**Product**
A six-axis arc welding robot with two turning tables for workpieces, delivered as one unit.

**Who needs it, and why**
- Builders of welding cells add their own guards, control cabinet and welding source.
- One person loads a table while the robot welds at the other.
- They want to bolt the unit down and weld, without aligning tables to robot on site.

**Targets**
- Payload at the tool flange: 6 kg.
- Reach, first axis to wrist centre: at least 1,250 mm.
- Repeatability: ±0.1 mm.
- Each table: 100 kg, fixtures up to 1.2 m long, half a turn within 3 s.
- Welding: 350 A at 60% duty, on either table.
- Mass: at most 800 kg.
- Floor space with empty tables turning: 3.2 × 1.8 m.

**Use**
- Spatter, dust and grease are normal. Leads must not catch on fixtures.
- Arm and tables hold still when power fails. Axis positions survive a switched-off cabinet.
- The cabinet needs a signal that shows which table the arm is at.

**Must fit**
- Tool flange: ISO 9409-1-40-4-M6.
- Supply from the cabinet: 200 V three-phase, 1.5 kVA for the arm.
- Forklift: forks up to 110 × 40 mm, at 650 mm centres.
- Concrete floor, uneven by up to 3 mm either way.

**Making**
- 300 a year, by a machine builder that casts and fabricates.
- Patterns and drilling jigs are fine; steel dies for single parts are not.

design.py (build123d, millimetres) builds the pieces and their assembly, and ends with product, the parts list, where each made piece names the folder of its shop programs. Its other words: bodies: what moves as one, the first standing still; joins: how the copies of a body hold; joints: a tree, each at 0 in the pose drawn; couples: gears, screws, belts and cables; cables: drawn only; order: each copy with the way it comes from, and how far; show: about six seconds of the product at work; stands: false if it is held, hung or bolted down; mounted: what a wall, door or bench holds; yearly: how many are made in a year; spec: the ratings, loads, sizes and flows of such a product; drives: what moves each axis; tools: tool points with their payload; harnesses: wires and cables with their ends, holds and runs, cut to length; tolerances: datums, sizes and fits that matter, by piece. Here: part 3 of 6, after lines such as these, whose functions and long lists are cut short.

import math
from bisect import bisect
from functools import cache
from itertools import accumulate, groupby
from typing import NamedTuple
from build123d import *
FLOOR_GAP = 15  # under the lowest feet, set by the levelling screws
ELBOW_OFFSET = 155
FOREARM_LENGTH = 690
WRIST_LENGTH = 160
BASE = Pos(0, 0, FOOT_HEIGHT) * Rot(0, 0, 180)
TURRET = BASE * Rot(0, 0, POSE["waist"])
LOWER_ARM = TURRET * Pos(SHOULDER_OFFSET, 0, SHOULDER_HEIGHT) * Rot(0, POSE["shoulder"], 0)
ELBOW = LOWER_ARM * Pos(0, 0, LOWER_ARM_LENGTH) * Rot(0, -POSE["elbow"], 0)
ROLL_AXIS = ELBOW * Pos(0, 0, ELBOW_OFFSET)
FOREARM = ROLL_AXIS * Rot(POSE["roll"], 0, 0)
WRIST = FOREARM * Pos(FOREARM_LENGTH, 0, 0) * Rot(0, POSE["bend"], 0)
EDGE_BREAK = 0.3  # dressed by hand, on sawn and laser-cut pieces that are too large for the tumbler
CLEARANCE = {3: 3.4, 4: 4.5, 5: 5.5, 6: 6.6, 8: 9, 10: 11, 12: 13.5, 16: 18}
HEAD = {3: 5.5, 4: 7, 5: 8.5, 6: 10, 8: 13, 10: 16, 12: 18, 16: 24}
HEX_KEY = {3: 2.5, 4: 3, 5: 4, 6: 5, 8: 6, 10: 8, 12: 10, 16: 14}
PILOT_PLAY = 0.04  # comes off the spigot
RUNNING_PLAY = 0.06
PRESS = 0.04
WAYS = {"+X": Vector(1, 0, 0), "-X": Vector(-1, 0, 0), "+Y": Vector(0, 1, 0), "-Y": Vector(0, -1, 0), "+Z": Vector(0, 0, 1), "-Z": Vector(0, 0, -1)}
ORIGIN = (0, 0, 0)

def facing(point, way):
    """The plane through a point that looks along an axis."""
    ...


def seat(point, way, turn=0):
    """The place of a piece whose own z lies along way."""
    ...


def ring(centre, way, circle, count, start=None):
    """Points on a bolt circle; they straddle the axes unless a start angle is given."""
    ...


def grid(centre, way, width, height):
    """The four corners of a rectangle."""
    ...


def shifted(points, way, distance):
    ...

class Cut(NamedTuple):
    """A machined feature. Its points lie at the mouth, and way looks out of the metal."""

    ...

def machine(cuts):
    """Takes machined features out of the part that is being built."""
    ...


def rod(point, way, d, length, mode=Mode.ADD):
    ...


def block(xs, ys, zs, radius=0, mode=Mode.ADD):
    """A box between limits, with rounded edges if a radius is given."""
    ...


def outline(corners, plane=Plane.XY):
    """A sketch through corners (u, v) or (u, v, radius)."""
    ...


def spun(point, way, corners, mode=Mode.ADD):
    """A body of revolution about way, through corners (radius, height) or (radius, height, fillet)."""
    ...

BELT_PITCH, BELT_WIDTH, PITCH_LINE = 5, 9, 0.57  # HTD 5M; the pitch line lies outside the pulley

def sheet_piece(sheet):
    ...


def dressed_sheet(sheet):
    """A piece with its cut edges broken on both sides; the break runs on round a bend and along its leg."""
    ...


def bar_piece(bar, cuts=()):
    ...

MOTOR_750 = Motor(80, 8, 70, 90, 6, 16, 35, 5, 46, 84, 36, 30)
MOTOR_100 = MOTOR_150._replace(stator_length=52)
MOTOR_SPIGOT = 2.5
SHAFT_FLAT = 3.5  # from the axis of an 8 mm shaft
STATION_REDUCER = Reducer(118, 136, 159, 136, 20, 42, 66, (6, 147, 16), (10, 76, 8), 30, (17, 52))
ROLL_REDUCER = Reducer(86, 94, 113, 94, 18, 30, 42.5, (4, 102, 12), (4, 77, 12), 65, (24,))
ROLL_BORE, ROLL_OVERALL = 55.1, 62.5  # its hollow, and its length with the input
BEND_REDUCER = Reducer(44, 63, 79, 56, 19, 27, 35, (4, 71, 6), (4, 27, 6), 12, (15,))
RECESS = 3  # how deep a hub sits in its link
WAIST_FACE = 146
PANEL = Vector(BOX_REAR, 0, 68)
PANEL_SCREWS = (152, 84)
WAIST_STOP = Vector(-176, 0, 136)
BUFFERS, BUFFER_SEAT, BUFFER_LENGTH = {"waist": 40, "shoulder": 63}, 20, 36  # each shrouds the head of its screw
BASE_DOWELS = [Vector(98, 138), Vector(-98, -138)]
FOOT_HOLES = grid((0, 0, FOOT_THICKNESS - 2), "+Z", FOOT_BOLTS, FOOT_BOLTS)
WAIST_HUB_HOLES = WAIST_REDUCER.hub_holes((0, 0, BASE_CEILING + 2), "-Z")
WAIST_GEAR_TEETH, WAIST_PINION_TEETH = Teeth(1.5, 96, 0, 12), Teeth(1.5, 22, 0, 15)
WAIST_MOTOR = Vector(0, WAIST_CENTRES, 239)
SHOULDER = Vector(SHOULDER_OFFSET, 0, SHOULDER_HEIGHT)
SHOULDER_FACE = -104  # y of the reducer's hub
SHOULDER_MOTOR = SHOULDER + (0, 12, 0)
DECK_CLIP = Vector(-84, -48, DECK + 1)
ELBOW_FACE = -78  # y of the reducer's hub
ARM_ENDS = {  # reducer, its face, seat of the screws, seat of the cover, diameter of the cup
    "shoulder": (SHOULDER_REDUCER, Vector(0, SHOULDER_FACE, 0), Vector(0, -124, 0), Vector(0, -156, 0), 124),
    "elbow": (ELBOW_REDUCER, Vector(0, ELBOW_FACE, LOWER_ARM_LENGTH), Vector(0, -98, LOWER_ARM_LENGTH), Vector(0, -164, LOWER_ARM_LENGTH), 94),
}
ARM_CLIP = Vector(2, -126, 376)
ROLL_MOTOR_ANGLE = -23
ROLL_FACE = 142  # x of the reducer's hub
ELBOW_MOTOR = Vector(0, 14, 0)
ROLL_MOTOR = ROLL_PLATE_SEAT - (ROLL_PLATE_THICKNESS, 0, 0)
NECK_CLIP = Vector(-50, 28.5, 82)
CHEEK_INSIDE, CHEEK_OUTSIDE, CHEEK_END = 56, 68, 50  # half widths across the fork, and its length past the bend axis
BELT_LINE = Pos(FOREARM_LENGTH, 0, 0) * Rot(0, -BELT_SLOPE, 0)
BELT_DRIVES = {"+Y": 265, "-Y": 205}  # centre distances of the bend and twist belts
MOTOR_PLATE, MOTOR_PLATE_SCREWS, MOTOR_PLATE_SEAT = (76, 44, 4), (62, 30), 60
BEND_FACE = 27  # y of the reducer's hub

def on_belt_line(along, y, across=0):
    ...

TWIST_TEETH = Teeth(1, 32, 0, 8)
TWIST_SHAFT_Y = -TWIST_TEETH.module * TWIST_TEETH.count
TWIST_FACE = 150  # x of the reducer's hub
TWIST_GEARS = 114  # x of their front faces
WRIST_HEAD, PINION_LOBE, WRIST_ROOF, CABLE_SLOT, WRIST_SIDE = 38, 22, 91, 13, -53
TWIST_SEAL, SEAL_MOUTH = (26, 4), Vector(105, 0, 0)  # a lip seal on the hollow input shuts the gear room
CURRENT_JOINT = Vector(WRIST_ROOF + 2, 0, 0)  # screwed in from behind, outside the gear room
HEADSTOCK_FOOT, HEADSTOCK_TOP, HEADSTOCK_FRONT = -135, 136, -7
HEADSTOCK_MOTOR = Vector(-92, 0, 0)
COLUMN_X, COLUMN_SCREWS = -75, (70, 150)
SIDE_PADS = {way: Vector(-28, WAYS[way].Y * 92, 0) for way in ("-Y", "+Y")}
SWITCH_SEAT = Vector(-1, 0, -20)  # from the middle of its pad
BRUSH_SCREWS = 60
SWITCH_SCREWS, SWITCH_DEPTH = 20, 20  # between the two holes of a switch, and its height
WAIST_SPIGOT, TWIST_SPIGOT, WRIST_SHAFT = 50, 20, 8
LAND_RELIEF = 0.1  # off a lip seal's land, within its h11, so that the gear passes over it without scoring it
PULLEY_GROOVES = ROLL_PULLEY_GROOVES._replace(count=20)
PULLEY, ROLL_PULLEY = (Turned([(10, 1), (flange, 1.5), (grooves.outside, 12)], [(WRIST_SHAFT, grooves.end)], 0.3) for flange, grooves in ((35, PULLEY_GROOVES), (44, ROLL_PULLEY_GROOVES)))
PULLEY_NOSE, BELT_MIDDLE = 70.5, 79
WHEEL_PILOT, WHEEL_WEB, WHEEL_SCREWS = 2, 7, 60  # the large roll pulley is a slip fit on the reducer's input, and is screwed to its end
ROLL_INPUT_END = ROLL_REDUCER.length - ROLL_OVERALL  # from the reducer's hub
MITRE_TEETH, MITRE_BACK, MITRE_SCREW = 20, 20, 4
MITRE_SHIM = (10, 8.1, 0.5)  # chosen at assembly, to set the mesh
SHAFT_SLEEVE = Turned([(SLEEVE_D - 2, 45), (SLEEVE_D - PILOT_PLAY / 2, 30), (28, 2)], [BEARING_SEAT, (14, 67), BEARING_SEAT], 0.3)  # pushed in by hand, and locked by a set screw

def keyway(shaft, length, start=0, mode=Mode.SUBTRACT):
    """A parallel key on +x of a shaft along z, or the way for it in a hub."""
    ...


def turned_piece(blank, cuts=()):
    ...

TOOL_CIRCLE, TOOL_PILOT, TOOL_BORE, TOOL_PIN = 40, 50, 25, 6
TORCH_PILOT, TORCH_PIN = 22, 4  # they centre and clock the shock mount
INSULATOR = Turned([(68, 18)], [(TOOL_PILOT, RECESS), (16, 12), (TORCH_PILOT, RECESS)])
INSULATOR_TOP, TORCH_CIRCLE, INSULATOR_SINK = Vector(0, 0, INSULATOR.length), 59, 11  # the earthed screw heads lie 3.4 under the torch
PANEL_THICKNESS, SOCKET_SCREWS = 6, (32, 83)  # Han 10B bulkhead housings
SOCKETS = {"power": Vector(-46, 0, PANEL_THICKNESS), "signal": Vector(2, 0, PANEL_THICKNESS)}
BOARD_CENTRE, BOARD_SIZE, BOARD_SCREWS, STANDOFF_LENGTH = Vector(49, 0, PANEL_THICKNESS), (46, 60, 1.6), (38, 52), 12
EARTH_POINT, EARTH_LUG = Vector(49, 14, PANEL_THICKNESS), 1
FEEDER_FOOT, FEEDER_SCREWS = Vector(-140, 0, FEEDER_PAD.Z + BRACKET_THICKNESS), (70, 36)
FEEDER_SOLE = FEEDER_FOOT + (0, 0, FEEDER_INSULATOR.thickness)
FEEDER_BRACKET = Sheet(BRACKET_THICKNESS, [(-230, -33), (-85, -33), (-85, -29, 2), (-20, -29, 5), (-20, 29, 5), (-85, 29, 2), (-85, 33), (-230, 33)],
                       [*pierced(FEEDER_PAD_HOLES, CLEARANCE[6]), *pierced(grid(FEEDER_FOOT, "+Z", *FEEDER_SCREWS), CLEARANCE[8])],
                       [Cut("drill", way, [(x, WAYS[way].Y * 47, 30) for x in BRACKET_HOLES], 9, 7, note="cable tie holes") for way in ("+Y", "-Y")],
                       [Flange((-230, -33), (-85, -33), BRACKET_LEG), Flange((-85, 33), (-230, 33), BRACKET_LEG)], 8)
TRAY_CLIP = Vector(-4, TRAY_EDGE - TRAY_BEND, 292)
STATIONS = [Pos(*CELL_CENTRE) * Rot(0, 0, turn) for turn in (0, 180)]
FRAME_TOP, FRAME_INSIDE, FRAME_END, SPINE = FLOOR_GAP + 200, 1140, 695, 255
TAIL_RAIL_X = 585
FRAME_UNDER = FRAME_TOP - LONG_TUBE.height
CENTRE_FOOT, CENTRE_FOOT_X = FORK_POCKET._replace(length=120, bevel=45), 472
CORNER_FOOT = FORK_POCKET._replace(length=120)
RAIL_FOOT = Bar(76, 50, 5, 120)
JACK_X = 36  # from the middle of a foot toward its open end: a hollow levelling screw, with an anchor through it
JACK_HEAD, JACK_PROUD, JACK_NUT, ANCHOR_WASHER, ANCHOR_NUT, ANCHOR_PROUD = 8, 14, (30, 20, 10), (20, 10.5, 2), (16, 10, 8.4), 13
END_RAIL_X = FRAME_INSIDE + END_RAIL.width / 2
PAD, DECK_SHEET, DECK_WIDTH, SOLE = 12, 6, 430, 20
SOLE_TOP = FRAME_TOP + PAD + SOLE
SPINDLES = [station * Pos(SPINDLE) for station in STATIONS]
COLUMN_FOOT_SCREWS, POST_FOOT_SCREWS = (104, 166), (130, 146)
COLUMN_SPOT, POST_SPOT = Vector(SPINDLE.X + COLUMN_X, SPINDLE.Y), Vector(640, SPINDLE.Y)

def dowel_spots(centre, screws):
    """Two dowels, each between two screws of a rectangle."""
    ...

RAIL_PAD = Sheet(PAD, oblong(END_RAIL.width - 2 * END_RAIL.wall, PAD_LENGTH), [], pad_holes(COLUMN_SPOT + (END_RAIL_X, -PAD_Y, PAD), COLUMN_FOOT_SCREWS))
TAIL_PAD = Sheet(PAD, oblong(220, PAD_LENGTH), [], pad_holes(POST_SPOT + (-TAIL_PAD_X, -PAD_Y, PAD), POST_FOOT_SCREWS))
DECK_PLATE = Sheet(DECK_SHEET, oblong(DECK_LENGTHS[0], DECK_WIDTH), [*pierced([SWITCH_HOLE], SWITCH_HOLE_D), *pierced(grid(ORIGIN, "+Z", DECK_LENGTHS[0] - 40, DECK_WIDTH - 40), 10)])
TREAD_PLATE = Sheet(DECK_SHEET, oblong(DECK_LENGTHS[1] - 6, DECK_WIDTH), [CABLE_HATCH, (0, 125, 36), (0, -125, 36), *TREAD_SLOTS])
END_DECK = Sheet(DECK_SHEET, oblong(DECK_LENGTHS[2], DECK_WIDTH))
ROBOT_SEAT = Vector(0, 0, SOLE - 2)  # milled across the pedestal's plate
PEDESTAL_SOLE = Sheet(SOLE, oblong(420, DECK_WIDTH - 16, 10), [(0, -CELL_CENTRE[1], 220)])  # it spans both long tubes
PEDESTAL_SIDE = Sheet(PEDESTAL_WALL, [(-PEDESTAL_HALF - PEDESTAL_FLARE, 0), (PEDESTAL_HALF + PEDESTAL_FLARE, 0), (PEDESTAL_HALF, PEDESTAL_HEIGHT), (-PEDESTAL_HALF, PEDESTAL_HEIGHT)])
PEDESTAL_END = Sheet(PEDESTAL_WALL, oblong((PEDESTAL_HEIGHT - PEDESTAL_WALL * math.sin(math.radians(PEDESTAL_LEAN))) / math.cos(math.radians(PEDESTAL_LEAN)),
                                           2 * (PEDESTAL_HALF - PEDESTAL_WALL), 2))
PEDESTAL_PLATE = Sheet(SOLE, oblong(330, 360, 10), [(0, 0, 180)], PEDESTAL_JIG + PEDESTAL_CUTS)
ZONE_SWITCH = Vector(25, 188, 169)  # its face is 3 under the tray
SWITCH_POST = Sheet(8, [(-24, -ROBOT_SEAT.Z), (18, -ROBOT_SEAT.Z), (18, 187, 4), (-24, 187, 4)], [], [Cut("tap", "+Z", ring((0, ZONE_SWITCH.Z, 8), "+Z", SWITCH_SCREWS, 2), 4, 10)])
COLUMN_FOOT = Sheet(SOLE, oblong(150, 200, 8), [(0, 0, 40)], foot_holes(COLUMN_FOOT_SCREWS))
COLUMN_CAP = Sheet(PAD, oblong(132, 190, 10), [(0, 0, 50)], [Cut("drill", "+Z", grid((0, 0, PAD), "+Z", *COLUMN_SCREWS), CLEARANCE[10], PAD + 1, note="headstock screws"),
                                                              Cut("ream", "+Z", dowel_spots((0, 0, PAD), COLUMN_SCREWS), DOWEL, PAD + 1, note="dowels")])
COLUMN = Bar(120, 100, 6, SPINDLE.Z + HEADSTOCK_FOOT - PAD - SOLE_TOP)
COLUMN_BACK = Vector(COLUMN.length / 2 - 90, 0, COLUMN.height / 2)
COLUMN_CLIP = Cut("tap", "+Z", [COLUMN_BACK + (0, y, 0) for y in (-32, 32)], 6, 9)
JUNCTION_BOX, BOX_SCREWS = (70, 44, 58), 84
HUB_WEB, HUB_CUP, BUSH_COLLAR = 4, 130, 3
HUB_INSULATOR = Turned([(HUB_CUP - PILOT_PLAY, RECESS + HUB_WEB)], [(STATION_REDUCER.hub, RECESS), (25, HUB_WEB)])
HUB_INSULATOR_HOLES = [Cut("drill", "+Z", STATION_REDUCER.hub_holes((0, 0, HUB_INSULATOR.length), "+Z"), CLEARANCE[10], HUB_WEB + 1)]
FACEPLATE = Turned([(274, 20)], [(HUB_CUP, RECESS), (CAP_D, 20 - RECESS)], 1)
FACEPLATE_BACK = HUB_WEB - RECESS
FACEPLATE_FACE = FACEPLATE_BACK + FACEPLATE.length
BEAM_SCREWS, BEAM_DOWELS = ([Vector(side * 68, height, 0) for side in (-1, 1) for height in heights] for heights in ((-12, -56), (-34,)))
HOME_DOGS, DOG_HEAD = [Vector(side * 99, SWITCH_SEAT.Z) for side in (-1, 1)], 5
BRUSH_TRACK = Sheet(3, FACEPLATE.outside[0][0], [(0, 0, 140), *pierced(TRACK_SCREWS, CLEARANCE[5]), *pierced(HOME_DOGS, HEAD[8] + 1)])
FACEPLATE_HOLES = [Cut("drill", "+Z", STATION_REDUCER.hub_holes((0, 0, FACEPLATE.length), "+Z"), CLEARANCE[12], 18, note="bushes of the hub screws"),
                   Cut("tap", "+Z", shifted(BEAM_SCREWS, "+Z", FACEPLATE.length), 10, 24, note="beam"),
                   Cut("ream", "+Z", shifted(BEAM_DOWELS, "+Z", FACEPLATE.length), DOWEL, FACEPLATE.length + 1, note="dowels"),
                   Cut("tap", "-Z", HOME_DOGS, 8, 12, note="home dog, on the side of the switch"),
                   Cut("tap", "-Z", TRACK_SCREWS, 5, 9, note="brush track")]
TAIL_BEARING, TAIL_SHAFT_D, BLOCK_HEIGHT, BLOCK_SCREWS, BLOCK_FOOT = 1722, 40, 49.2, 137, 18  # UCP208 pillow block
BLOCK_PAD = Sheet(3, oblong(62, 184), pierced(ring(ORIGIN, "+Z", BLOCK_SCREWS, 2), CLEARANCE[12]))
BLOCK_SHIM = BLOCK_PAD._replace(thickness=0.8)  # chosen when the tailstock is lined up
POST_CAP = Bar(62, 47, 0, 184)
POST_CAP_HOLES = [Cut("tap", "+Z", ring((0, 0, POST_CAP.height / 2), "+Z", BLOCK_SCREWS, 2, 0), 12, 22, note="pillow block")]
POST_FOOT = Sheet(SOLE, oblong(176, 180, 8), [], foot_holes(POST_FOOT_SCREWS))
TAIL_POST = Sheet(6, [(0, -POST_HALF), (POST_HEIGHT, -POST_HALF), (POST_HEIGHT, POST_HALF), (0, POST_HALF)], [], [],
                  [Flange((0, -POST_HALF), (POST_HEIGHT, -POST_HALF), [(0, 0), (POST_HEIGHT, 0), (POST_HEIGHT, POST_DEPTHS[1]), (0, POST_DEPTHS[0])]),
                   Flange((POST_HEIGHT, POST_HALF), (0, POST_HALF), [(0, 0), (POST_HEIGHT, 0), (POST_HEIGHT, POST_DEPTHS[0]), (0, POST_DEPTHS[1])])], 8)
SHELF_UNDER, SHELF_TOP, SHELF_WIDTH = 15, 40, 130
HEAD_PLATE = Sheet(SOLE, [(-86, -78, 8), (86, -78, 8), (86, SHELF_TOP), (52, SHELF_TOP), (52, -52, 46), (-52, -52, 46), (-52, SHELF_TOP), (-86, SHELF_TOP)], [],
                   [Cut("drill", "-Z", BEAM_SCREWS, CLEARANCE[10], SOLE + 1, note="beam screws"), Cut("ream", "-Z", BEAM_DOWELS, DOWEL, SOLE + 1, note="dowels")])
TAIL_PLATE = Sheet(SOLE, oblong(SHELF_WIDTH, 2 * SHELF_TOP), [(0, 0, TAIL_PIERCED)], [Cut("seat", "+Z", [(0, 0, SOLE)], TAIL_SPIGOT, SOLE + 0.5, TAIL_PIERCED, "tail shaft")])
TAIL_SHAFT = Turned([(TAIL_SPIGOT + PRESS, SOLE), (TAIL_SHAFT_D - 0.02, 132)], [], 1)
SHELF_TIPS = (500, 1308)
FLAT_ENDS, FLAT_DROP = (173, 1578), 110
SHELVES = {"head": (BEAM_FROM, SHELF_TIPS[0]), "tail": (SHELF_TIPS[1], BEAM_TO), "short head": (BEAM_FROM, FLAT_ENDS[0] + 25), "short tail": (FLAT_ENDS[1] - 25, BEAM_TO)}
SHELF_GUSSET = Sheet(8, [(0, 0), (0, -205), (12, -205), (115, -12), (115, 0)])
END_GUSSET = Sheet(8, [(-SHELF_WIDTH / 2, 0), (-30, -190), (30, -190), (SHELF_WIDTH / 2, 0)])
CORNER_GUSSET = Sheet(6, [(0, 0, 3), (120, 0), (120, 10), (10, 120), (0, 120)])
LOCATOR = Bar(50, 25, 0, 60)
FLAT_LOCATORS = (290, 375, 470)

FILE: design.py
def make_rail_pad():
    return dressed_sheet(RAIL_PAD)


def make_tail_pad():
    return dressed_sheet(TAIL_PAD)


def make_deck_plate():
    return dressed_sheet(DECK_PLATE)


def make_tread_plate():
    return dressed_sheet(TREAD_PLATE)


def make_end_deck():
    return dressed_sheet(END_DECK)


def make_pedestal_sole():
    return dressed_sheet(PEDESTAL_SOLE)


def make_pedestal_side():
    return dressed_sheet(PEDESTAL_SIDE)


def make_pedestal_end():
    return sheet_piece(PEDESTAL_END)


def make_pedestal_plate():
    with BuildPart() as piece:
        add(dressed_sheet(PEDESTAL_PLATE))
        chamfer(piece.edges().filter_by(Axis.Y).filter_by_position(Axis.Z, ROBOT_SEAT.Z - 0.1, ROBOT_SEAT.Z + 0.1), EDGE_BREAK)  # where the milled seat runs out
    return piece.part


def make_switch_post():
    return sheet_piece(SWITCH_POST)


def make_column_foot():
    return sheet_piece(COLUMN_FOOT)


def make_column_cap():
    return sheet_piece(COLUMN_CAP)


def make_post_foot():
    return sheet_piece(POST_FOOT)


def make_tail_post():
    return sheet_piece(TAIL_POST)


def make_head_plate():
    return sheet_piece(HEAD_PLATE)


def make_tail_plate():
    return sheet_piece(TAIL_PLATE)


def make_shelf_gusset():
    return sheet_piece(SHELF_GUSSET)


def make_corner_gusset():
    return sheet_piece(CORNER_GUSSET)


def make_end_gusset():
    return sheet_piece(END_GUSSET)


def make_brush_track():
    return sheet_piece(BRUSH_TRACK)


def make_block_insulator():
    return sheet_piece(BLOCK_PAD)


def make_block_shim():
    return sheet_piece(BLOCK_SHIM)


def make_hub_insulator():
    return turned_piece(HUB_INSULATOR, HUB_INSULATOR_HOLES)


def make_post_cap():
    return bar_piece(POST_CAP, POST_CAP_HOLES)


def make_faceplate():
    return turned_piece(FACEPLATE, FACEPLATE_HOLES)


def make_tail_shaft():
    return turned_piece(TAIL_SHAFT)


# ---------------------------------------------------------------- bought: servo motors


def motor_outline(motor, top):
    """The square body, notched at the corners for its screws."""
    notch = motor.circle / 2 / math.sqrt(2) - HEAD[motor.screw] / 2 - 1
    with BuildSketch(Plane.XY.offset(top)) as sketch:
        Rectangle(motor.side, motor.side)
        with GridLocations(2 * notch + 30, 2 * notch + 30, 2, 2):
            RectangleRounded(30, 30, HEAD[motor.screw] / 2, mode=Mode.SUBTRACT)
    return sketch.sketch


def motor_sockets(motor):
    """Mouths of the power and the encoder socket, and the way that they look."""
    if motor == MOTOR_100:  # it lies under a cover; the others have sealed round sockets
        return Vector(0, 7, -motor.length), Vector(0, -7, -motor.length), "-Z"
    return (Vector(motor.side / 2 + 8, 0, -motor.stator_length - motor.brake_length / 2),
            Vector(motor.side * 0.4 + 8, 0, motor.encoder_length / 2 - motor.length), "+X")


def motor_stator(motor):
    with BuildPart() as piece:
        with BuildSketch():
            RectangleRounded(motor.side, motor.side, motor.side / 12)
            with PolarLocations(motor.circle / 2, 4, 45):
                Circle(CLEARANCE[motor.screw] / 2, mode=Mode.SUBTRACT)
        extrude(amount=-motor.flange)
        extrude(motor_outline(motor, 0), -motor.stator_length)
        rod(ORIGIN, "+Z", motor.pilot - PILOT_PLAY, MOTOR_SPIGOT)
        rod((0, 0, -12), "-Z", motor.rotor + 1, motor.stator_length - 18, Mode.SUBTRACT)
        rod((0, 0, MOTOR_SPIGOT), "-Z", motor.shaft + 2 + RUNNING_PLAY, motor.length, Mode.SUBTRACT)
    return piece.part


def motor_rotor(motor):
    with BuildPart() as piece:
        rod((0, 0, 6 - motor.length), "+Z", motor.shaft + 2, motor.length - 2)
        rod(ORIGIN, "+Z", motor.shaft, motor.shaft_length)
        rod((0, 0, -12 - RUNNING_PLAY), "-Z", motor.rotor, motor.stator_length - 18 - 2 * RUNNING_PLAY)
        if motor.key:
            keyway(motor.shaft, motor.shaft_length - 12, 10, Mode.ADD)
            rod((0, 0, motor.shaft_length), "-Z", 5, 14, Mode.SUBTRACT)
        else:
            block((SHAFT_FLAT, 5), (-5, 5), (5, motor.shaft_length), mode=Mode.SUBTRACT)
    return piece.part


def motor_brake(motor):
    with BuildPart() as piece:
        extrude(motor_outline(motor, -motor.stator_length), -motor.brake_length)
        rod(ORIGIN, "-Z", motor.shaft + 2 + RUNNING_PLAY, motor.length, Mode.SUBTRACT)
        if motor != MOTOR_100:
            rod(motor_sockets(motor)[0], "-X", 22 if motor.key else 16, 9)
    return piece.part


def motor_encoder(motor):
    with BuildPart() as piece:
        with BuildSketch(Plane.XY.offset(-motor.length)):
            RectangleRounded(0.8 * motor.side, 0.8 * motor.side, 0.36 * motor.side)
        extrude(amount=motor.encoder_length)
        fillet(piece.edges().group_by(Axis.Z)[0], motor.side / 20)
        rod((0, 0, 5 - motor.length), "+Z", motor.shaft + 3, motor.length, Mode.SUBTRACT)
        if motor != MOTOR_100:
            rod(motor_sockets(motor)[1], "-X", 16 if motor.key else 11, 10)
            block((-0.16 * motor.side, 0.16 * motor.side), (-0.12 * motor.side, 0.12 * motor.side), (-motor.length - 1, -motor.length))
    return piece.part


# ---------------------------------------------------------------- bought: reducers, their teeth not drawn

RACE = 3  # half the section of an output bearing
CORD = 2  # of the O-rings
INPUT_SETBACK = 1  # of a hollow input's end, behind the hub's face


def seal_height(reducer):
    return reducer.flange_to + 5


def bearing_ring(reducer, middle, play=0, mode=Mode.ADD):
    inner, outer, half = reducer.hub / 2 - RACE - play, reducer.hub / 2 + RACE, RACE + play
    spun((0, 0, middle), "+Z", [(inner, -half), (outer, -half), (outer, half), (inner, half)], mode)


def reducer_case(reducer, sealed=True):
    nose, flange, back, room = (reducer.nose - PILOT_PLAY) / 2, reducer.flange / 2, (reducer.back - PILOT_PLAY) / 2, reducer.hub / 2 + 0.5
    neck, end = (reducer.shaft + RUNNING_PLAY) / 2, reducer.length
    with BuildPart() as piece:
        spun(ORIGIN, "+Z", [(room, 4), (nose, 4), (nose, reducer.flange_from), (flange, reducer.flange_from), (flange, reducer.flange_to),
                            (back, reducer.flange_to), (back, end), (neck, end), (neck, end - 3), (room, end - 3)])
        for middle in reducer.bearings:
            bearing_ring(reducer, middle, mode=Mode.SUBTRACT)
        if sealed:
            spun((0, 0, seal_height(reducer)), "+Z", [(back - 0.8 * CORD, -1.4), (back + 1, -1.4), (back + 1, 1.4), (back - 0.8 * CORD, 1.4)], Mode.SUBTRACT)
        holes = reducer.flange_holes((0, 0, reducer.flange_to), "+Z")
        machine([Cut("drill", "+Z", holes, CLEARANCE[reducer.flange_screws[0]], reducer.flange_to - reducer.flange_from)])
    return piece.part


def hub_thread_depth(reducer):
    return 1.5 * reducer.hub_screws[0] + 3


def cam_room(reducer):
    """Diameter, start and length of the crank or wave generator inside the hub."""
    return reducer.shaft + 6, reducer.length / 2 - 3, reducer.length / 2 - 5


def reducer_hub(reducer, hollow=0):
    d, start, length = cam_room(reducer)
    with BuildPart() as piece:
        rod(ORIGIN, "+Z", reducer.hub - PILOT_PLAY, reducer.length - 4)
        rod((0, 0, 5), "+Z", reducer.shaft + RUNNING_PLAY, reducer.length, Mode.SUBTRACT)
        rod((0, 0, start - RUNNING_PLAY), "+Z", d + 0.4, length + 2 * RUNNING_PLAY, Mode.SUBTRACT)
        if hollow:
            rod(ORIGIN, "+Z", hollow, 5, Mode.SUBTRACT)
        for middle in reducer.bearings:
            bearing_ring(reducer, middle, RUNNING_PLAY / 2, Mode.SUBTRACT)
        machine([Cut("drill", "-Z", reducer.hub_holes(ORIGIN, "+Z"), reducer.hub_screws[0], hub_thread_depth(reducer))])
    return piece.part


def reducer_bearing(reducer):
    with BuildPart() as piece:
        bearing_ring(reducer, 0)
    return piece.part


def reducer_seal(reducer):
    with BuildPart() as piece:
        Torus((reducer.back - PILOT_PLAY) / 2 - 0.3 * CORD, CORD / 2)
    return piece.part


def input_cam(reducer, start, end):
    d, cam_start, cam_length = cam_room(reducer)
    rod((0, 0, start), "+Z", reducer.shaft, end - start)
    rod((0, 0, cam_start), "+Z", d, cam_length)


def socket_input(reducer, motor, motor_face):
    """A crank shaft with a keyed bore for the motor, whose flange lies at motor_face."""
    with BuildPart() as piece:
        input_cam(reducer, 6, motor_face - 7)
        floor = motor_face - motor.shaft_length - 1
        rod((0, 0, floor), "+Z", motor.shaft, motor.shaft_length, Mode.SUBTRACT)
        keyway(motor.shaft, motor.shaft_length, floor)
    return piece.part


def hollow_input(reducer, bore, gear, gear_from, land=0):
    """A hollow crank or wave generator with a keyed spigot for its gear, and beyond that a land for a lip seal.

    It runs right through the hub, so that its far end stands on a tubular anvil while the gear is pressed on.
    """
    spigot = gear.inside[0][0]
    with BuildPart() as piece:
        input_cam(reducer, INPUT_SETBACK, gear_from)
        rod((0, 0, gear_from), "+Z", spigot + PRESS, gear.length)
        if land:
            rod((0, 0, gear_from + gear.length), "+Z", spigot - LAND_RELIEF, land)
        keyway(spigot, gear.length, gear_from, Mode.ADD)
        rod((0, 0, -50), "+Z", bore, 150, Mode.SUBTRACT)
    return piece.part


ROLL_INPUT_HOLES = ring((0, 0, ROLL_INPUT_END), "+Z", WHEEL_SCREWS, 4)


def make_roll_wave_generator():
    with BuildPart() as piece:
        input_cam(ROLL_REDUCER, ROLL_INPUT_END + 3, ROLL_REDUCER.length)
        rod((0, 0, ROLL_INPUT_END), "+Z", ROLL_REDUCER.shaft - PILOT_PLAY, 3)
        rod((0, 0, ROLL_INPUT_END), "+Z", ROLL_BORE, 100, Mode.SUBTRACT)
        machine([Cut("drill", "-Z", ROLL_INPUT_HOLES, 3, 7)])
    return piece.part


def make_bend_wave_generator():
    end = PULLEY_NOSE - BEND_FACE
    with BuildPart() as piece:
        input_cam(BEND_REDUCER, 6, end)
        rod((0, 0, end), "+Z", WRIST_SHAFT, PULLEY.length)
        block((SHAFT_FLAT, 5), (-5, 5), (end + 2, end + PULLEY.length), mode=Mode.SUBTRACT)
    return piece.part


# ---------------------------------------------------------------- bought: wrist transmission


def make_mitre_gear():
    """Module 1; its back lies on z = 0 and its apex at MITRE_BACK."""
    apex, heel, up, toe = Vector(0, 0, MITRE_BACK), Vector(MITRE_TEETH / 2, 0, MITRE_BACK - MITRE_TEETH / 2), Vector(1, 0, 1).normalized(), 0.68
    flank = [(-1.6, 0.85), (-0.6, 0.85), (0, 0.72), (0.5, 0.54), (1, 0.3)]  # height from the pitch cone, half thickness
    section = [heel + up * h + (0, side * w, 0) for side in (1, -1) for h, w in flank[::side]]
    tooth = Solid.make_loft([Wire.make_polygon([apex + (p - apex) * share for p in section]) for share in (1, toe)], ruled=True)
    root = heel - up * 1.25
    tip = apex + (root - apex) * toe
    with BuildPart() as piece:
        spun(ORIGIN, "+Z", [(4, MITRE_SHIM[2] - 1), (5, MITRE_SHIM[2] - 1), (5, 0), (8, 0), (8, 8.2), (root.X, 8.6), (root.X, root.Z), (tip.X, tip.Z), (4, tip.Z)])
        with PolarLocations(0, MITRE_TEETH):
            add(tooth)
        rod((0, 0, MITRE_SCREW), "+X", 4, 9, Mode.SUBTRACT)
    return piece.part


def toothed_belt(centres, driven=PULLEY_GROOVES, driver=PULLEY_GROOVES):
    # Its back only, without the teeth
    lean = (driven.outside - driver.outside) / 2 / centres
    left, right, motor = Vector(-lean, math.sqrt(1 - lean * lean)), Vector(-lean, -math.sqrt(1 - lean * lean)), Vector(-centres, 0)
    with BuildPart() as piece:
        with BuildSketch(Plane.XZ):
            for over, mode in ((1.7, Mode.ADD), (RUNNING_PLAY / 2, Mode.SUBTRACT)):
                large, small = driven.outside / 2 + over, driver.outside / 2 + over
                with BuildLine():
                    ThreePointArc(right * large, (large, 0), left * large)
                    Line(left * large, motor + left * small)
                    ThreePointArc(motor + left * small, motor - (small, 0), motor + right * small)
                    Line(motor + right * small, right * large)
                make_face(mode=mode)
        extrude(amount=BELT_WIDTH / 2, both=True)
    return piece.part

def make_twist_seal():
    outside, lip, width = TWIST_SEAL[0] / 2 + 0.1, (TWIST_SPIGOT - LAND_RELIEF) / 2, TWIST_SEAL[1]
    with BuildPart() as piece:
        spun(ORIGIN, "+Z", [(lip + 0.6, 0), (outside, 0), (outside, width), (outside - 1, width), (outside - 1, 1.2), (lip + 1.3, 1.2), (lip + 0.8, 3.4), (lip, 3), (lip, 2.6)])
    return piece.part


def flanged_bush(d, outside, length, collar, thickness=BUSH_COLLAR):
    """It insulates a screw; the collar stands on z = 0."""
    bore = d / 2 + 0.1
    with BuildPart() as piece:
        spun(ORIGIN, "+Z", [(bore, -length), (outside / 2, -length), (outside / 2, 0), (collar / 2, 0), (collar / 2, thickness), (bore, thickness)])
    return piece.part


def hexagon(across, height, start=0):
    with BuildSketch(Plane.XY.offset(start)) as section:
        RegularPolygon(across / 2, 6, major_radius=False)
    extrude(section.sketch, height)


def nut(across, d, height):
    with BuildPart() as piece:
        hexagon(across, height)
        spun(ORIGIN, "+Z", [(d / 2, 0), (across / 2 - 0.2, 0), (0.6 * across, 0.07 * across), (0.6 * across, height - 0.07 * across), (across / 2 - 0.2, height), (d / 2, height)], Mode.INTERSECT)
    return piece.part


def bush(outside, bore, length):
    with BuildPart() as piece:
        rod(ORIGIN, "+Z", outside, length)
        if bore:
            rod(ORIGIN, "+Z", bore, length, Mode.SUBTRACT)
    return piece.part


def outer_ring(outside, race, width):
    land = (outside + race) / 4
    with BuildPart() as piece:
        spun(ORIGIN, "+Z", [(outside / 2, 0), (outside / 2, width), (land, width), (land, width - 0.3), ((race + RUNNING_PLAY) / 2, width - 0.3),
                            ((race + RUNNING_PLAY) / 2, 0.3), (land, 0.3), (land, 0)])
    return piece.part


# ---------------------------------------------------------------- bought: torch, in the tool's frame, and wire feeder, in the elbow's

TORCH_SEAT, MOUNT_END, BODY_END, NECK_BEND = INSULATOR.length - RECESS, 80, 165, 184
NECK_D, NECK_RADIUS, NECK_ANGLE, NECK_TAIL, NOZZLE_LENGTH = 19, 50, 48, 22, 54
NOZZLE = Pos(NECK_RADIUS, 0, NECK_BEND) * Rot(0, NECK_ANGLE, 0) * Pos(-NECK_RADIUS, 0, NECK_TAIL)
# The copper stem is fast in the mount's base, in an insulating sleeve. A braid carries the current on to the body, which can tilt off its seat and so opens the
# collision switch. That switch reaches the torch cable by two slip tracks of the current joint. Springs, switch and tracks are inside the unit
STEM_D, STEM_SLEEVE_D, STEM_END, LINER_D, JOINT_TAIL, JOINT_THREAD = 10, 13, 28, 5, 11, 7.5
BODY_SEAT, BODY_FLANGE = MOUNT_END - 4, 5
DIFFUSER_DEPTH, GAS_HOLE = 18, 2  # the gas leaves the tip's holder by four cross holes, into the nozzle
FEED_MOTOR = Vector(-120, 45, 176)
FEEDER_REAR, FEEDER_OUTLET, FEEDER_INLET = -170, Vector(8, 0, ELBOW_OFFSET), Vector(-226, 0, 180)


def make_shock_mount():
    bore, pilot, spigot = STEM_SLEEVE_D / 2, (TORCH_PILOT - PILOT_PLAY) / 2, TORCH_SEAT - RECESS + 0.5
    with BuildPart() as piece:
        spun(ORIGIN, "+Z", [(bore, spigot), (pilot, spigot), (pilot, TORCH_SEAT), (34, TORCH_SEAT), (34, TORCH_SEAT + 3), (25, TORCH_SEAT + 3), (25, MOUNT_END, 3),
                            (14, MOUNT_END), (14, BODY_SEAT), (22, BODY_SEAT), (22, STEM_END), (bore, STEM_END)])
        machine([Cut("drill", "+Z", ring((0, 0, TORCH_SEAT + 3), "+Z", TORCH_CIRCLE, 4, 0), CLEARANCE[4], 3), Cut("ream", "-Z", [(-TOOL_CIRCLE / 2, 0, TORCH_SEAT)], TORCH_PIN + PILOT_PLAY, 5)])
    return piece.part


def make_torch_stem():
    start = CURRENT_JOINT.X - WRIST_LENGTH - 7
    with BuildPart() as piece:
        spun(ORIGIN, "+Z", [(LINER_D / 2, start), (STEM_D / 2, start), (STEM_D / 2, STEM_END), (LINER_D / 2, STEM_END)])
    return piece.part


def make_stem_sleeve():
    start = CURRENT_JOINT.X - WRIST_LENGTH + 4
    with BuildPart() as piece:
        spun(ORIGIN, "+Z", [(STEM_D / 2, start), (STEM_SLEEVE_D / 2, start), (STEM_SLEEVE_D / 2, STEM_END), (STEM_D / 2, STEM_END)])
    return piece.part


def make_torch_body():
    back, collar = BODY_SEAT - BODY_FLANGE, MOUNT_END + 5
    with BuildPart() as piece:
        spun(ORIGIN, "+Z", [(LINER_D / 2, back), (20, back), (20, BODY_SEAT), (11, BODY_SEAT), (11, collar), (18, collar), (18, 120), (16, 124), (15, BODY_END, 3), (LINER_D / 2, BODY_END)])
    return piece.part


def make_torch_neck():
    bend_end = NOZZLE * Pos(0, 0, -NECK_TAIL)
    with BuildPart() as piece:
        with BuildLine() as path:
            Line((0, 0, BODY_END), (0, 0, NECK_BEND))
            TangentArc((0, 0, NECK_BEND), bend_end.position, tangent=(0, 0, 1))
            Line(bend_end.position, NOZZLE.position)
        with BuildSketch(Plane.XY.offset(BODY_END)):
            Circle(NECK_D / 2)
            Circle(LINER_D / 2, mode=Mode.SUBTRACT)
        sweep(path=path.wire())
    return piece.part


def make_gas_nozzle():
    with BuildPart() as piece:
        spun(ORIGIN, "+Z", [(8, 0), (11.5, 0), (11.5, 32), (8.5, NOZZLE_LENGTH), (7, NOZZLE_LENGTH), (8, 32)])
    return piece.part


def make_contact_tip():
    with BuildPart() as piece:
        spun(ORIGIN, "+Z", [(0.6, 0), (6, 0), (6, 22), (4, 24), (4, NOZZLE_LENGTH - 4), (2.5, NOZZLE_LENGTH + 1), (0.6, NOZZLE_LENGTH + 1)])
        rod(ORIGIN, "+Z", LINER_D, DIFFUSER_DEPTH, Mode.SUBTRACT)
        for way in ("+X", "-X", "+Y", "-Y"):
            rod((0, 0, DIFFUSER_DEPTH - 2 * GAS_HOLE), way, GAS_HOLE, NECK_D / 2, Mode.SUBTRACT)
    return piece.part


def make_current_joint():
    """The torch cable ends in it, and the torch's stem turns in it without end."""
    bore, mouth = (STEM_D + RUNNING_PLAY) / 2, STEM_SLEEVE_D / 2 + 0.3
    with BuildPart() as piece:
        spun(ORIGIN, "+Z", [(0, JOINT_THREAD), (10, JOINT_THREAD), (10, 0), (11.5, 0), (11.5, -2), (0, -2)])
        hexagon(17, JOINT_TAIL - 2, -JOINT_TAIL)
        spun(ORIGIN, "+Z", [(0, JOINT_THREAD), (mouth, JOINT_THREAD), (mouth, 3), (bore, 3), (bore, -8), (LINER_D / 2, -8), (LINER_D / 2, -JOINT_TAIL), (0, -JOINT_TAIL)], Mode.SUBTRACT)
    return piece.part


def make_feeder_gearbox():
    foot = FEEDER_SOLE.Z
    with BuildPart() as piece:
        block((FEEDER_REAR, -92), (-35, FEED_MOTOR.Y), (foot + 4, 226), 6)
        block((-186, -94), (-40, 40), (foot, foot + 14), 2)
        block((-238, -92), (-16, 16), (206, 232), 4)
        rod(FEEDER_INLET, "+Z", 16, 28)
        rod(FEED_MOTOR, "+Y", 92, 28)
        machine([Cut("drill", "-Z", grid(FEEDER_SOLE, "+Z", *FEEDER_SCREWS), 6, 12)])
    return piece.part


def make_feeder_roll_housing():
    with BuildPart() as piece:
        extrude(outline([(-92, 136), (-12, 136), (-12, 200), (-22, 252), (-92, 252)], Plane.XZ.offset(46)), 102, dir=WAYS["+Y"])
        fillet(piece.edges(), 6)
        rod(FEEDER_OUTLET, "-X", 26, 22)
        block((-50, -45), (52, 59), (190, 240), 2)  # grip of the lid
        rod(FEED_MOTOR, "+Y", 92, 28, Mode.SUBTRACT)
    return piece.part


def make_feeder_motor():
    with BuildPart() as piece:
        spun(FEED_MOTOR, "+Y", [(0, 28), (36, 28), (36, 66, 5), (0, 66)])
    return piece.part


# ---------------------------------------------------------------- bought: fittings

CLIP_TAB, HOOD_LENGTH, INSERT_TAIL, V_RING = 2, 104, 8, 6
BRUSH_EAR, BRUSH_TERMINAL = 5, Vector(-42, 0, 29.5)
DRESS_D, LOOM_D, WRIST_LOOM_D = 26, 14, 10  # the sleeved bundle along the arm, the motor wires, those of the last three axes
STATION_LOOM_D, WORK_LEAD_D = 14, 15
SWITCH_MOUTH = Vector(-30, 0, 12)


def clip_centre(d):
    return Vector(d / 2 + 12, 0, d / 2 + 6)


def cable_clip(d):
    """A cushioned clip: its screw hole at the origin, the cable along y."""
    centre = clip_centre(d)
    with BuildPart() as piece:
        rod(centre - (0, 7, 0), "+Y", d + 5, 14)
        extrude(outline([(-6, 0), (6.5, 0), (centre.X, centre.Z), (centre.X - 2, centre.Z + 2), (5.5, CLIP_TAB), (-6, CLIP_TAB)], Plane.XZ), 7, both=True)
        rod(centre - (0, 7, 0), "+Y", d, 14, Mode.SUBTRACT)
        rod(ORIGIN, "+Z", CLEARANCE[6], CLIP_TAB, Mode.SUBTRACT)
    return piece.part


def plug(hole, length, collar, bore=0):
    """A soft cap or grommet, about the middle of its shank."""
    shank, half = hole / 2 + 0.2, length / 2
    with BuildPart() as piece:
        spun(ORIGIN, "+Z", [(bore / 2, -half), (shank, -half), (shank, half), (collar / 2, half), (collar / 2, half + 3), (bore / 2, half + 3)])
    return piece.part


def buffer(axis_name, bore):
    outside, head = BUFFERS[axis_name] / 2, HEAD[16] / 2 + 0.25
    with BuildPart() as piece:
        spun(ORIGIN, "+Z", [(bore / 2, 0), (outside, 0), (outside, BUFFER_LENGTH, 3), (head, BUFFER_LENGTH), (head, BUFFER_SEAT), (bore / 2, BUFFER_SEAT)])
    return piece.part


def levelling_screw(length):
    """It stands on its head, on the floor."""
    with BuildPart() as piece:
        hexagon(JACK_NUT[0], JACK_HEAD)
        rod(ORIGIN, "+Z", 20, length)
        rod(ORIGIN, "+Z", CLEARANCE[10], length, Mode.SUBTRACT)
    return piece.part


def make_home_dog():
    with BuildPart() as piece:
        spun(ORIGIN, "+Z", [(0, -10), (4, -10), (4, 0), (HEAD[8] / 2, 0), (HEAD[8] / 2, DOG_HEAD), (0, DOG_HEAD)])
        with BuildSketch(Plane.XY.offset(DOG_HEAD)):
            RegularPolygon(2.5, 6, major_radius=False)
        extrude(amount=-3.8, mode=Mode.SUBTRACT)
    return piece.part


BOX_MOUTHS = {way: WAYS[way] * (JUNCTION_BOX[0] / 2 + 8) + (0, 0, 42) for way in ("+X", "-X")}


def make_junction_box():
    length, width, depth = JUNCTION_BOX
    with BuildPart() as piece:
        block((-length / 2, length / 2), (-width / 2, width / 2), (0, depth - 8), 3)
        block((-length / 2, length / 2), (-width / 2, width / 2), (depth - 10, depth), 3)  # lid
        block((-BOX_SCREWS / 2 - 6, BOX_SCREWS / 2 + 6), (-8, 8), (0, 3))
        for way, mouth in BOX_MOUTHS.items():
            rod(mouth - WAYS[way] * 10, way, 12, 10)
        machine([Cut("drill", "+Z", ring((0, 0, 3), "+Z", BOX_SCREWS, 2, 0), CLEARANCE[4], 3)])
    return piece.part


def make_grease_nipple():
    with BuildPart() as piece:
        with BuildSketch():
            RegularPolygon(4.6, 6)
        extrude(amount=3)
        spun(ORIGIN, "+Z", [(0, -6), (3, -6), (3, 3), (2, 6), (3.2, 8), (2.4, 11), (0, 11)])
    return piece.part


def make_eye_bolt():
    with BuildPart() as piece:
        spun(ORIGIN, "+Z", [(0, -13), (4, -13), (4, 0), (10, 0), (8, 6), (0, 6)])
        with Locations(facing((0, 0, 19), "+Y")):
            Torus(14, 4)
    return piece.part


def make_bulkhead_housing():
    with BuildPart() as piece:
        block((-21.5, 21.5), (-46.5, 46.5), (0, 4))
        block((-21.5, 21.5), (-36.5, 36.5), (0, 28))
        for side in (1, -1):  # locking levers
            block(sorted((side * 21.5, side * 23)), (-20, 20), (10, 40))
        block((-17, 17), (-28, 28), (0, 28), mode=Mode.SUBTRACT)
        machine([Cut("drill", "+Z", grid((0, 0, 4), "+Z", *SOCKET_SCREWS), CLEARANCE[4], 4)])
    return piece.part


def make_contact_insert():
    with BuildPart() as piece:
        block((-17, 17), (-28, 28), (-INSERT_TAIL, 28))
    return piece.part


def make_plug_hood():
    with BuildPart() as piece:
        block((-21.5, 21.5), (-36.5, 36.5), (28, 84))
        fillet(piece.edges().group_by(Axis.Z)[-1].filter_by(Axis.X), 18)
        with BuildSketch(Plane.XY.offset(84)):
            RegularPolygon(17, 6)
        extrude(amount=HOOD_LENGTH - 84)
    return piece.part


def make_proximity_switch():
    with BuildPart() as piece:
        block((-22, 22), (-15, 15), (0, SWITCH_DEPTH), 1)
        rod(SWITCH_MOUTH, "+X", 12, 8)
        machine([Cut("drill", "+Z", ring((0, 0, SWITCH_DEPTH), "+Z", SWITCH_SCREWS, 2, 0), CLEARANCE[4], SWITCH_DEPTH)])
    return piece.part


def v_ring(shaft, section):
    """It is stretched on a cable tube from z = 0, and its lip runs on the end of the hollow input."""
    bore, outside = shaft / 2 - 0.5, shaft / 2 + section  # free, the bore is 29
    with BuildPart() as piece:
        spun(ORIGIN, "+Z", [(bore, 0), (outside - 1, 0), (outside, 3.5), (bore + 1.8, 3.5), (outside, V_RING - 0.6), (outside - 0.4, V_RING), (outside - 1.2, V_RING), (bore, 3.8)])
    return piece.part


def make_brush():
    with BuildPart() as piece:
        block((-16, FACEPLATE_BACK - BRUSH_TRACK.thickness - SIDE_PADS["+Y"].X), (-20, 20), (BRUSH_TERMINAL.Z - 12.5, BRUSH_TERMINAL.Z + 12.5))
    return piece.part


def make_brush_holder():
    with BuildPart() as piece:
        block((-32, 20), (-24, 24), (0, 46), 1)
        block((-12, 12), (-37, 37), (0, BRUSH_EAR))
        rod(BRUSH_TERMINAL, "+X", 20, 10)
        add(make_brush(), mode=Mode.SUBTRACT)
        machine([Cut("drill", "+Z", ring((0, 0, BRUSH_EAR), "+Z", BRUSH_SCREWS, 2), CLEARANCE[6], BRUSH_EAR)])
    return piece.part


def make_pillow_block():
    """Its bore lies along x."""
    with BuildPart() as piece:
        block((-27, 27), (-92, 92), (-BLOCK_HEIGHT, BLOCK_FOOT - BLOCK_HEIGHT), 3)
        block((-19, 19), (-49, 49), (-40, 0))
        rod((-21, 0, 0), "+X", 98, 42)
        spun(ORIGIN, "+X", [(0, -28), (28, -28), (28, -10.03), (34.03, -10.03), (34.03, 10.03), (28, 10.03), (28, 28), (0, 28)], Mode.SUBTRACT)
        spun((0, 0, 48), "+Z", [(0, 0), (4, 0), (4, 4), (2, 7), (3.2, 9), (2.4, 12), (0, 12)])  # grease nipple
        machine([Cut("pocket", "+Z", ring((0, 0, BLOCK_FOOT - BLOCK_HEIGHT), "+Z", BLOCK_SCREWS, 2), (17, 21, 8.4), BLOCK_FOOT)])
    return piece.part


def make_pillow_block_ring():
    bore = TAIL_SHAFT_D / 2
    with BuildPart() as piece:
        spun(ORIGIN, "+X", [(bore, -19), (27, -19), (27, -10), (34, -10), (34, 10), (27, 10), (27, 34), (bore, 34)])
        rod((28, 0, 0), "+Z", 8, 30, Mode.SUBTRACT)
    return piece.part


@cache
def cap_screw(d, length):
    with BuildPart() as piece:
        spun(ORIGIN, "+Z", [(0, -length), (d / 2 - 0.4, -length), (d / 2, 0.4 - length), (d / 2, 0), (HEAD[d] / 2, 0), (HEAD[d] / 2, 0.9 * d), (HEAD[d] / 2 - 0.1 * d, d), (0, d)])
        with BuildSketch(Plane.XY.offset(d)):
            RegularPolygon(HEX_KEY[d] / 2, 6, major_radius=False)
        extrude(amount=-0.55 * d, mode=Mode.SUBTRACT)
    return piece.part


@cache
def set_screw(d, length):
    with BuildPart() as piece:
        spun(ORIGIN, "+Z", [(0, -length), (d / 2 - 0.5, -length), (d / 2, 0.5 - length), (d / 2, 0), (0, 0)])
        with BuildSketch():
            RegularPolygon(d / 4, 6, major_radius=False)
        extrude(amount=-0.4 * d, mode=Mode.SUBTRACT)
    return piece.part


# ---------------------------------------------------------------- where the drives lie

WAIST_HUB_FACE, ROLL_HUB_FACE = Vector(0, 0, WAIST_FACE), Vector(ROLL_FACE, 0, 0)
WAIST_CASE = TURRET * seat(WAIST_HUB_FACE, "+Z")
SHOULDER_CASE = TURRET * seat(SHOULDER + (0, SHOULDER_FACE, 0), "+Y", 90)
ELBOW_CASE = ELBOW * seat((0, ELBOW_FACE, 0), "+Y")
STATION_CASES = [spindle * seat(ORIGIN, "-X") for spindle in SPINDLES]
ROLL_CASE = FOREARM * seat(ROLL_HUB_FACE, "+X")
BEND_CASE = FOREARM * seat((FOREARM_LENGTH, BEND_FACE, 0), "+Y")
TWIST_CASE = WRIST * seat((TWIST_FACE, 0, 0), "-X")

SHOULDER_DRIVE = TURRET * seat(SHOULDER_MOTOR, "-Y", -90)
MAIN_DRIVES = [TURRET * seat(WAIST_MOTOR, "-Z", 180), ELBOW * seat(ELBOW_MOTOR, "-Y", 180)]  # waist and elbow
STATION_DRIVES = [spindle * seat(HEADSTOCK_MOTOR, "+X", -90) for spindle in SPINDLES]
ROLL_DRIVE = ELBOW * seat(ROLL_MOTOR, "+X", 180)
MOTOR_SEATS = {way: on_belt_line(-centres, WAYS[way].Y * MOTOR_PLATE_SEAT) for way, centres in BELT_DRIVES.items()}
WRIST_DRIVES = [FOREARM * seat(point, way) for way, point in MOTOR_SEATS.items()]  # bend and twist

# Each wheel is turned so that a tooth meets a gap of its mate.
WAIST_SLEEVE = WAIST_CASE * Rot(0, 0, 90)
WAIST_ROTOR = TURRET * seat(WAIST_MOTOR, "-Z", 90 + 180 / WAIST_PINION_TEETH.count)
WAIST_SHAFT_END = WAIST_ROTOR * Pos(0, 0, MOTOR_750.shaft_length + 1)
ROLL_SLEEVE = ROLL_AXIS * seat(ROLL_HUB_FACE, "+X", ROLL_MOTOR_ANGLE)
ROLL_WHEEL_PLACE = ROLL_SLEEVE * Pos(0, 0, ROLL_INPUT_END + WHEEL_PILOT) * Rot(180, 0, 0)
ROLL_PLATE_PLACE = ELBOW * seat(ROLL_MOTOR, "+X", ROLL_MOTOR_ANGLE)
ROLL_PULLEY_AT = 14  # from the motor's flange
ROLL_PULLEY_PLACE = ROLL_DRIVE * Pos(0, 0, ROLL_PULLEY_AT)
ROLL_BELT = ROLL_AXIS * seat((ROLL_MOTOR.X + ROLL_PULLEY_AT + BELT_MIDDLE - PULLEY_NOSE - 0.5, 0, 0), "+X", ROLL_MOTOR_ANGLE + 180) * Rot(90, 0, 0)
TWIST_SHAFT_PLACE = WRIST * seat((0, TWIST_SHAFT_Y, 0), "+X", -180 / MITRE_TEETH)
TWIST_SLEEVE = TWIST_CASE * Rot(0, 0, 180 / TWIST_TEETH.count - 180 / MITRE_TEETH)
TWIST_PINION_PLACE = TWIST_SHAFT_PLACE * Pos(0, 0, TWIST_GEARS) * Rot(180, 0, 0)
MITRE_SHAFT_PLACE = WRIST * seat((0, TWIST_SHAFT_Y, 0), "-Y")
MITRE_PLACES = [shaft * Pos(0, 0, MITRE_BACK) * Rot(180, 0, 0) for shaft in (TWIST_SHAFT_PLACE, MITRE_SHAFT_PLACE)]
WAIST_GEAR_AT, TWIST_GEAR_AT = 58, TWIST_FACE - TWIST_GEARS
SMALL_BEARINGS = [*[TWIST_SHAFT_PLACE * Pos(0, 0, z) for z in (MITRE_BACK + 1, MITRE_BACK + SHAFT_SLEEVE.length - 4)],
                  *[MITRE_SHAFT_PLACE * Pos(0, 0, z) for z in (MITRE_BACK + 1, PULLEY_NOSE + TWIST_SHAFT_Y - 5)]]
PIVOT_BEARING = WRIST * seat((0, WRIST_SIDE, 0), "+Y")
PULLEYS = [BEND_CASE * Pos(0, 0, PULLEY_NOSE - BEND_FACE), MITRE_SHAFT_PLACE * Pos(0, 0, PULLEY_NOSE + TWIST_SHAFT_Y),
           *[drive * Pos(0, 0, 2 * BELT_MIDDLE - PULLEY_NOSE - MOTOR_PLATE_SEAT) * Rot(180, 0, 0) for drive in WRIST_DRIVES]]  # a pair has its flanges on opposite sides


def on_flat(place, height, length):
    """The place of a set screw that bears on the flat of an 8 mm shaft."""
    return place * seat((SHAFT_FLAT + length, 0, height), "+X")


# ---------------------------------------------------------------- where covers, clips and fittings lie

BELT_COVERS = [FOREARM * BELT_LINE * seat(WAYS[way] * CHEEK_OUTSIDE, way) for way in BELT_DRIVES]
PANEL_PLACE = BASE * seat(PANEL, "-X")
BOARD_PLACE = PANEL_PLACE * seat(BOARD_CENTRE - (0, 0, STANDOFF_LENGTH), "-Z")
SWITCHES = [BASE * seat(ZONE_SWITCH, "+Y", -90), *[spindle * seat(pad + SWITCH_SEAT, way) for spindle, (way, pad) in zip(SPINDLES, SIDE_PADS.items())]]
DRESS_CLIPS = [TURRET * seat(TRAY_CLIP, "+Y", -125), LOWER_ARM * seat(ARM_CLIP, "+Y", 160)]
BEAMS = [spindle * seat(ORIGIN, "+X") for spindle in SPINDLES]
COLUMNS = [station * Pos(COLUMN_SPOT) for station in STATIONS]
POSTS = [station * Pos(POST_SPOT) for station in STATIONS]
TAIL_BEARINGS = [spindle * Pos(TAIL_BEARING, 0, 0) for spindle in SPINDLES]
UPENDED = Rot(0, -90, 0)  # stands a bar on its end
COLUMN_TUBES = [column * Pos(0, 0, SOLE_TOP + COLUMN.length / 2) * UPENDED for column in COLUMNS]
HANDS = (1, -1)  # the side of each headstock that has the brush
LOOM_CLIPS = [TURRET * seat(DECK_CLIP, "+Z", -45), *[tube * seat(hole, "+Z", -90 * hand) for tube, hole, hand in zip(COLUMN_TUBES, COLUMN_CLIP.points, HANDS)]]
WORK_CLIPS = [tube * seat(hole, "+Z", 90 * hand) for tube, hole, hand in zip(COLUMN_TUBES, COLUMN_CLIP.points[::-1], HANDS)]
BRUSHES = [spindle * seat(pad, way) for spindle, (way, pad) in zip(SPINDLES, reversed(SIDE_PADS.items()))]
WRIST_LOOM_CLIP = ELBOW * seat(NECK_CLIP, "+Y", -140)
INSULATOR_SEATS = ring((0, 0, TORCH_SEAT - INSULATOR_SINK), "+Z", TOOL_CIRCLE, 4)
BOXES = [tube * Pos(COLUMN_BACK) for tube in COLUMN_TUBES]
LOCATORS = [*[SPINDLES[0] * Pos(x, 0, SHELF_UNDER - LOCATOR.height / 2) * Rot(0, 0, turn) for x, turn in zip(SHELF_TIPS, (0, 180))],
            *[SPINDLES[1] * Pos(x, 0, LOCATOR.height / 2 - FLAT_DROP) for x in FLAT_LOCATORS]]


def in_stations(*places):
    return [station * place for place in places for station in STATIONS]


def shelf_place(name):
    return Pos(sum(SHELVES[name]) / 2, 0, (SHELF_UNDER + SHELF_TOP) / 2)


def feet(xs, y):
    """Places on the floor, with x toward the open end."""
    return in_stations(*[Pos(x, y) * Rot(0, 0, -90) for x in xs])


CORNER_FEET, CENTRE_FEET, RAIL_FEET = feet((-END_RAIL_X, END_RAIL_X), 60 - FRAME_END), feet((-CENTRE_FOOT_X, CENTRE_FOOT_X), 15 - SPINE), feet([TAIL_RAIL_X], 50 - FRAME_END)
LONG_JACK, SHORT_JACK = FRAME_UNDER - CORNER_FOOT.height + CORNER_FOOT.wall + JACK_PROUD, FLOOR_GAP + RAIL_FOOT.wall + JACK_PROUD
LONG_JACKS, SHORT_JACKS = ([foot * Pos(JACK_X, 0) for foot in places] for places in (CORNER_FEET + CENTRE_FEET, RAIL_FEET))
JACK_TOPS = [jack * Pos(0, 0, length) for jacks, length in ((LONG_JACKS, LONG_JACK), (SHORT_JACKS, SHORT_JACK)) for jack in jacks]


class Screws(NamedTuple):
    """A set of ISO 4762 cap screws, and the body that carries them."""

    d: int
    length: int
    body: str
    places: list


def heads(frame, points, way, lift=0):
    """Places of screws whose heads bear lift above the points."""
    return [frame * seat(p, way) for p in shifted(points, way, lift)]


def flange_heads(case, reducer, way):
    return heads(case, reducer.flange_holes((0, 0, reducer.flange_from if way == "-Z" else reducer.flange_to), "+Z"), way)


def motor_heads(drive, motor):
    return heads(drive, motor.holes(ORIGIN, "+Z"), "-Z", motor.flange)


def lifted(places, height):
    return [place * Pos(0, 0, height) for place in places]


HUB_SEATS = {end: heads(LOWER_ARM, reducer.hub_holes(floor, "-Y"), "-Y") for end, (reducer, _, floor, _, _) in ARM_ENDS.items()}
FEEDER_SEATS = heads(ELBOW, grid(FEEDER_FOOT, "+Z", *FEEDER_SCREWS), "-Z", FEEDER_BRACKET.thickness)
FACEPLATE_SEATS = [p for beam in BEAMS for p in heads(beam, STATION_REDUCER.hub_holes(ORIGIN, "+Z"), "+Z", FACEPLATE_FACE)]
BLOCK_SEATS = [p for block in TAIL_BEARINGS for p in heads(block, ring(ORIGIN, "+Z", BLOCK_SCREWS, 2), "+Z", BLOCK_FOOT - BLOCK_HEIGHT)]
BLOCK_WASHER = (24, 13, 2.5)
DOWELS = {  # each at the joint face
    "Base": heads(BASE, BASE_DOWELS, "+Z"),
    "Column": [p for column in COLUMNS for p in heads(column, dowel_spots(ORIGIN, COLUMN_FOOT_SCREWS), "+Z", FRAME_TOP + PAD)],
    "Post": [p for post in POSTS for p in heads(post, dowel_spots(ORIGIN, POST_FOOT_SCREWS), "+Z", FRAME_TOP + PAD)],
    "Headstock": [p for spindle in SPINDLES for p in heads(spindle, dowel_spots((COLUMN_X, 0, HEADSTOCK_FOOT), COLUMN_SCREWS), "+Z")],
    "Beam": [p for beam in BEAMS for p in heads(beam, BEAM_DOWELS, "+Z", FACEPLATE_FACE)],
}
SCREWS = {
    "Foot bolt": Screws(16, 40, "frame", heads(BASE, FOOT_HOLES, "+Z")),
    "Waist hub screw": Screws(8, 30, "frame", heads(BASE, WAIST_HUB_HOLES, "-Z")),
    "Waist buffer screw": Screws(16, 45, "frame", heads(BASE, [WAIST_STOP], "+Z", BUFFER_SEAT)),
    "Connector plate screw": Screws(5, 14, "frame", heads(PANEL_PLACE, grid(ORIGIN, "+Z", *PANEL_SCREWS), "+Z", PANEL_THICKNESS)),
    "Bulkhead screw": Screws(4, 8, "frame", heads(PANEL_PLACE, [p for centre in SOCKETS.values() for p in grid(centre, "+Z", *SOCKET_SCREWS)], "+Z", 4)),
    "Earth stud": Screws(6, 8, "frame", heads(PANEL_PLACE, [EARTH_POINT], "+Z", EARTH_LUG)),
    "Board screw": Screws(3, 6, "frame", heads(BOARD_PLACE, grid(ORIGIN, "+Z", *BOARD_SCREWS), "+Z", BOARD_SIZE[2])),
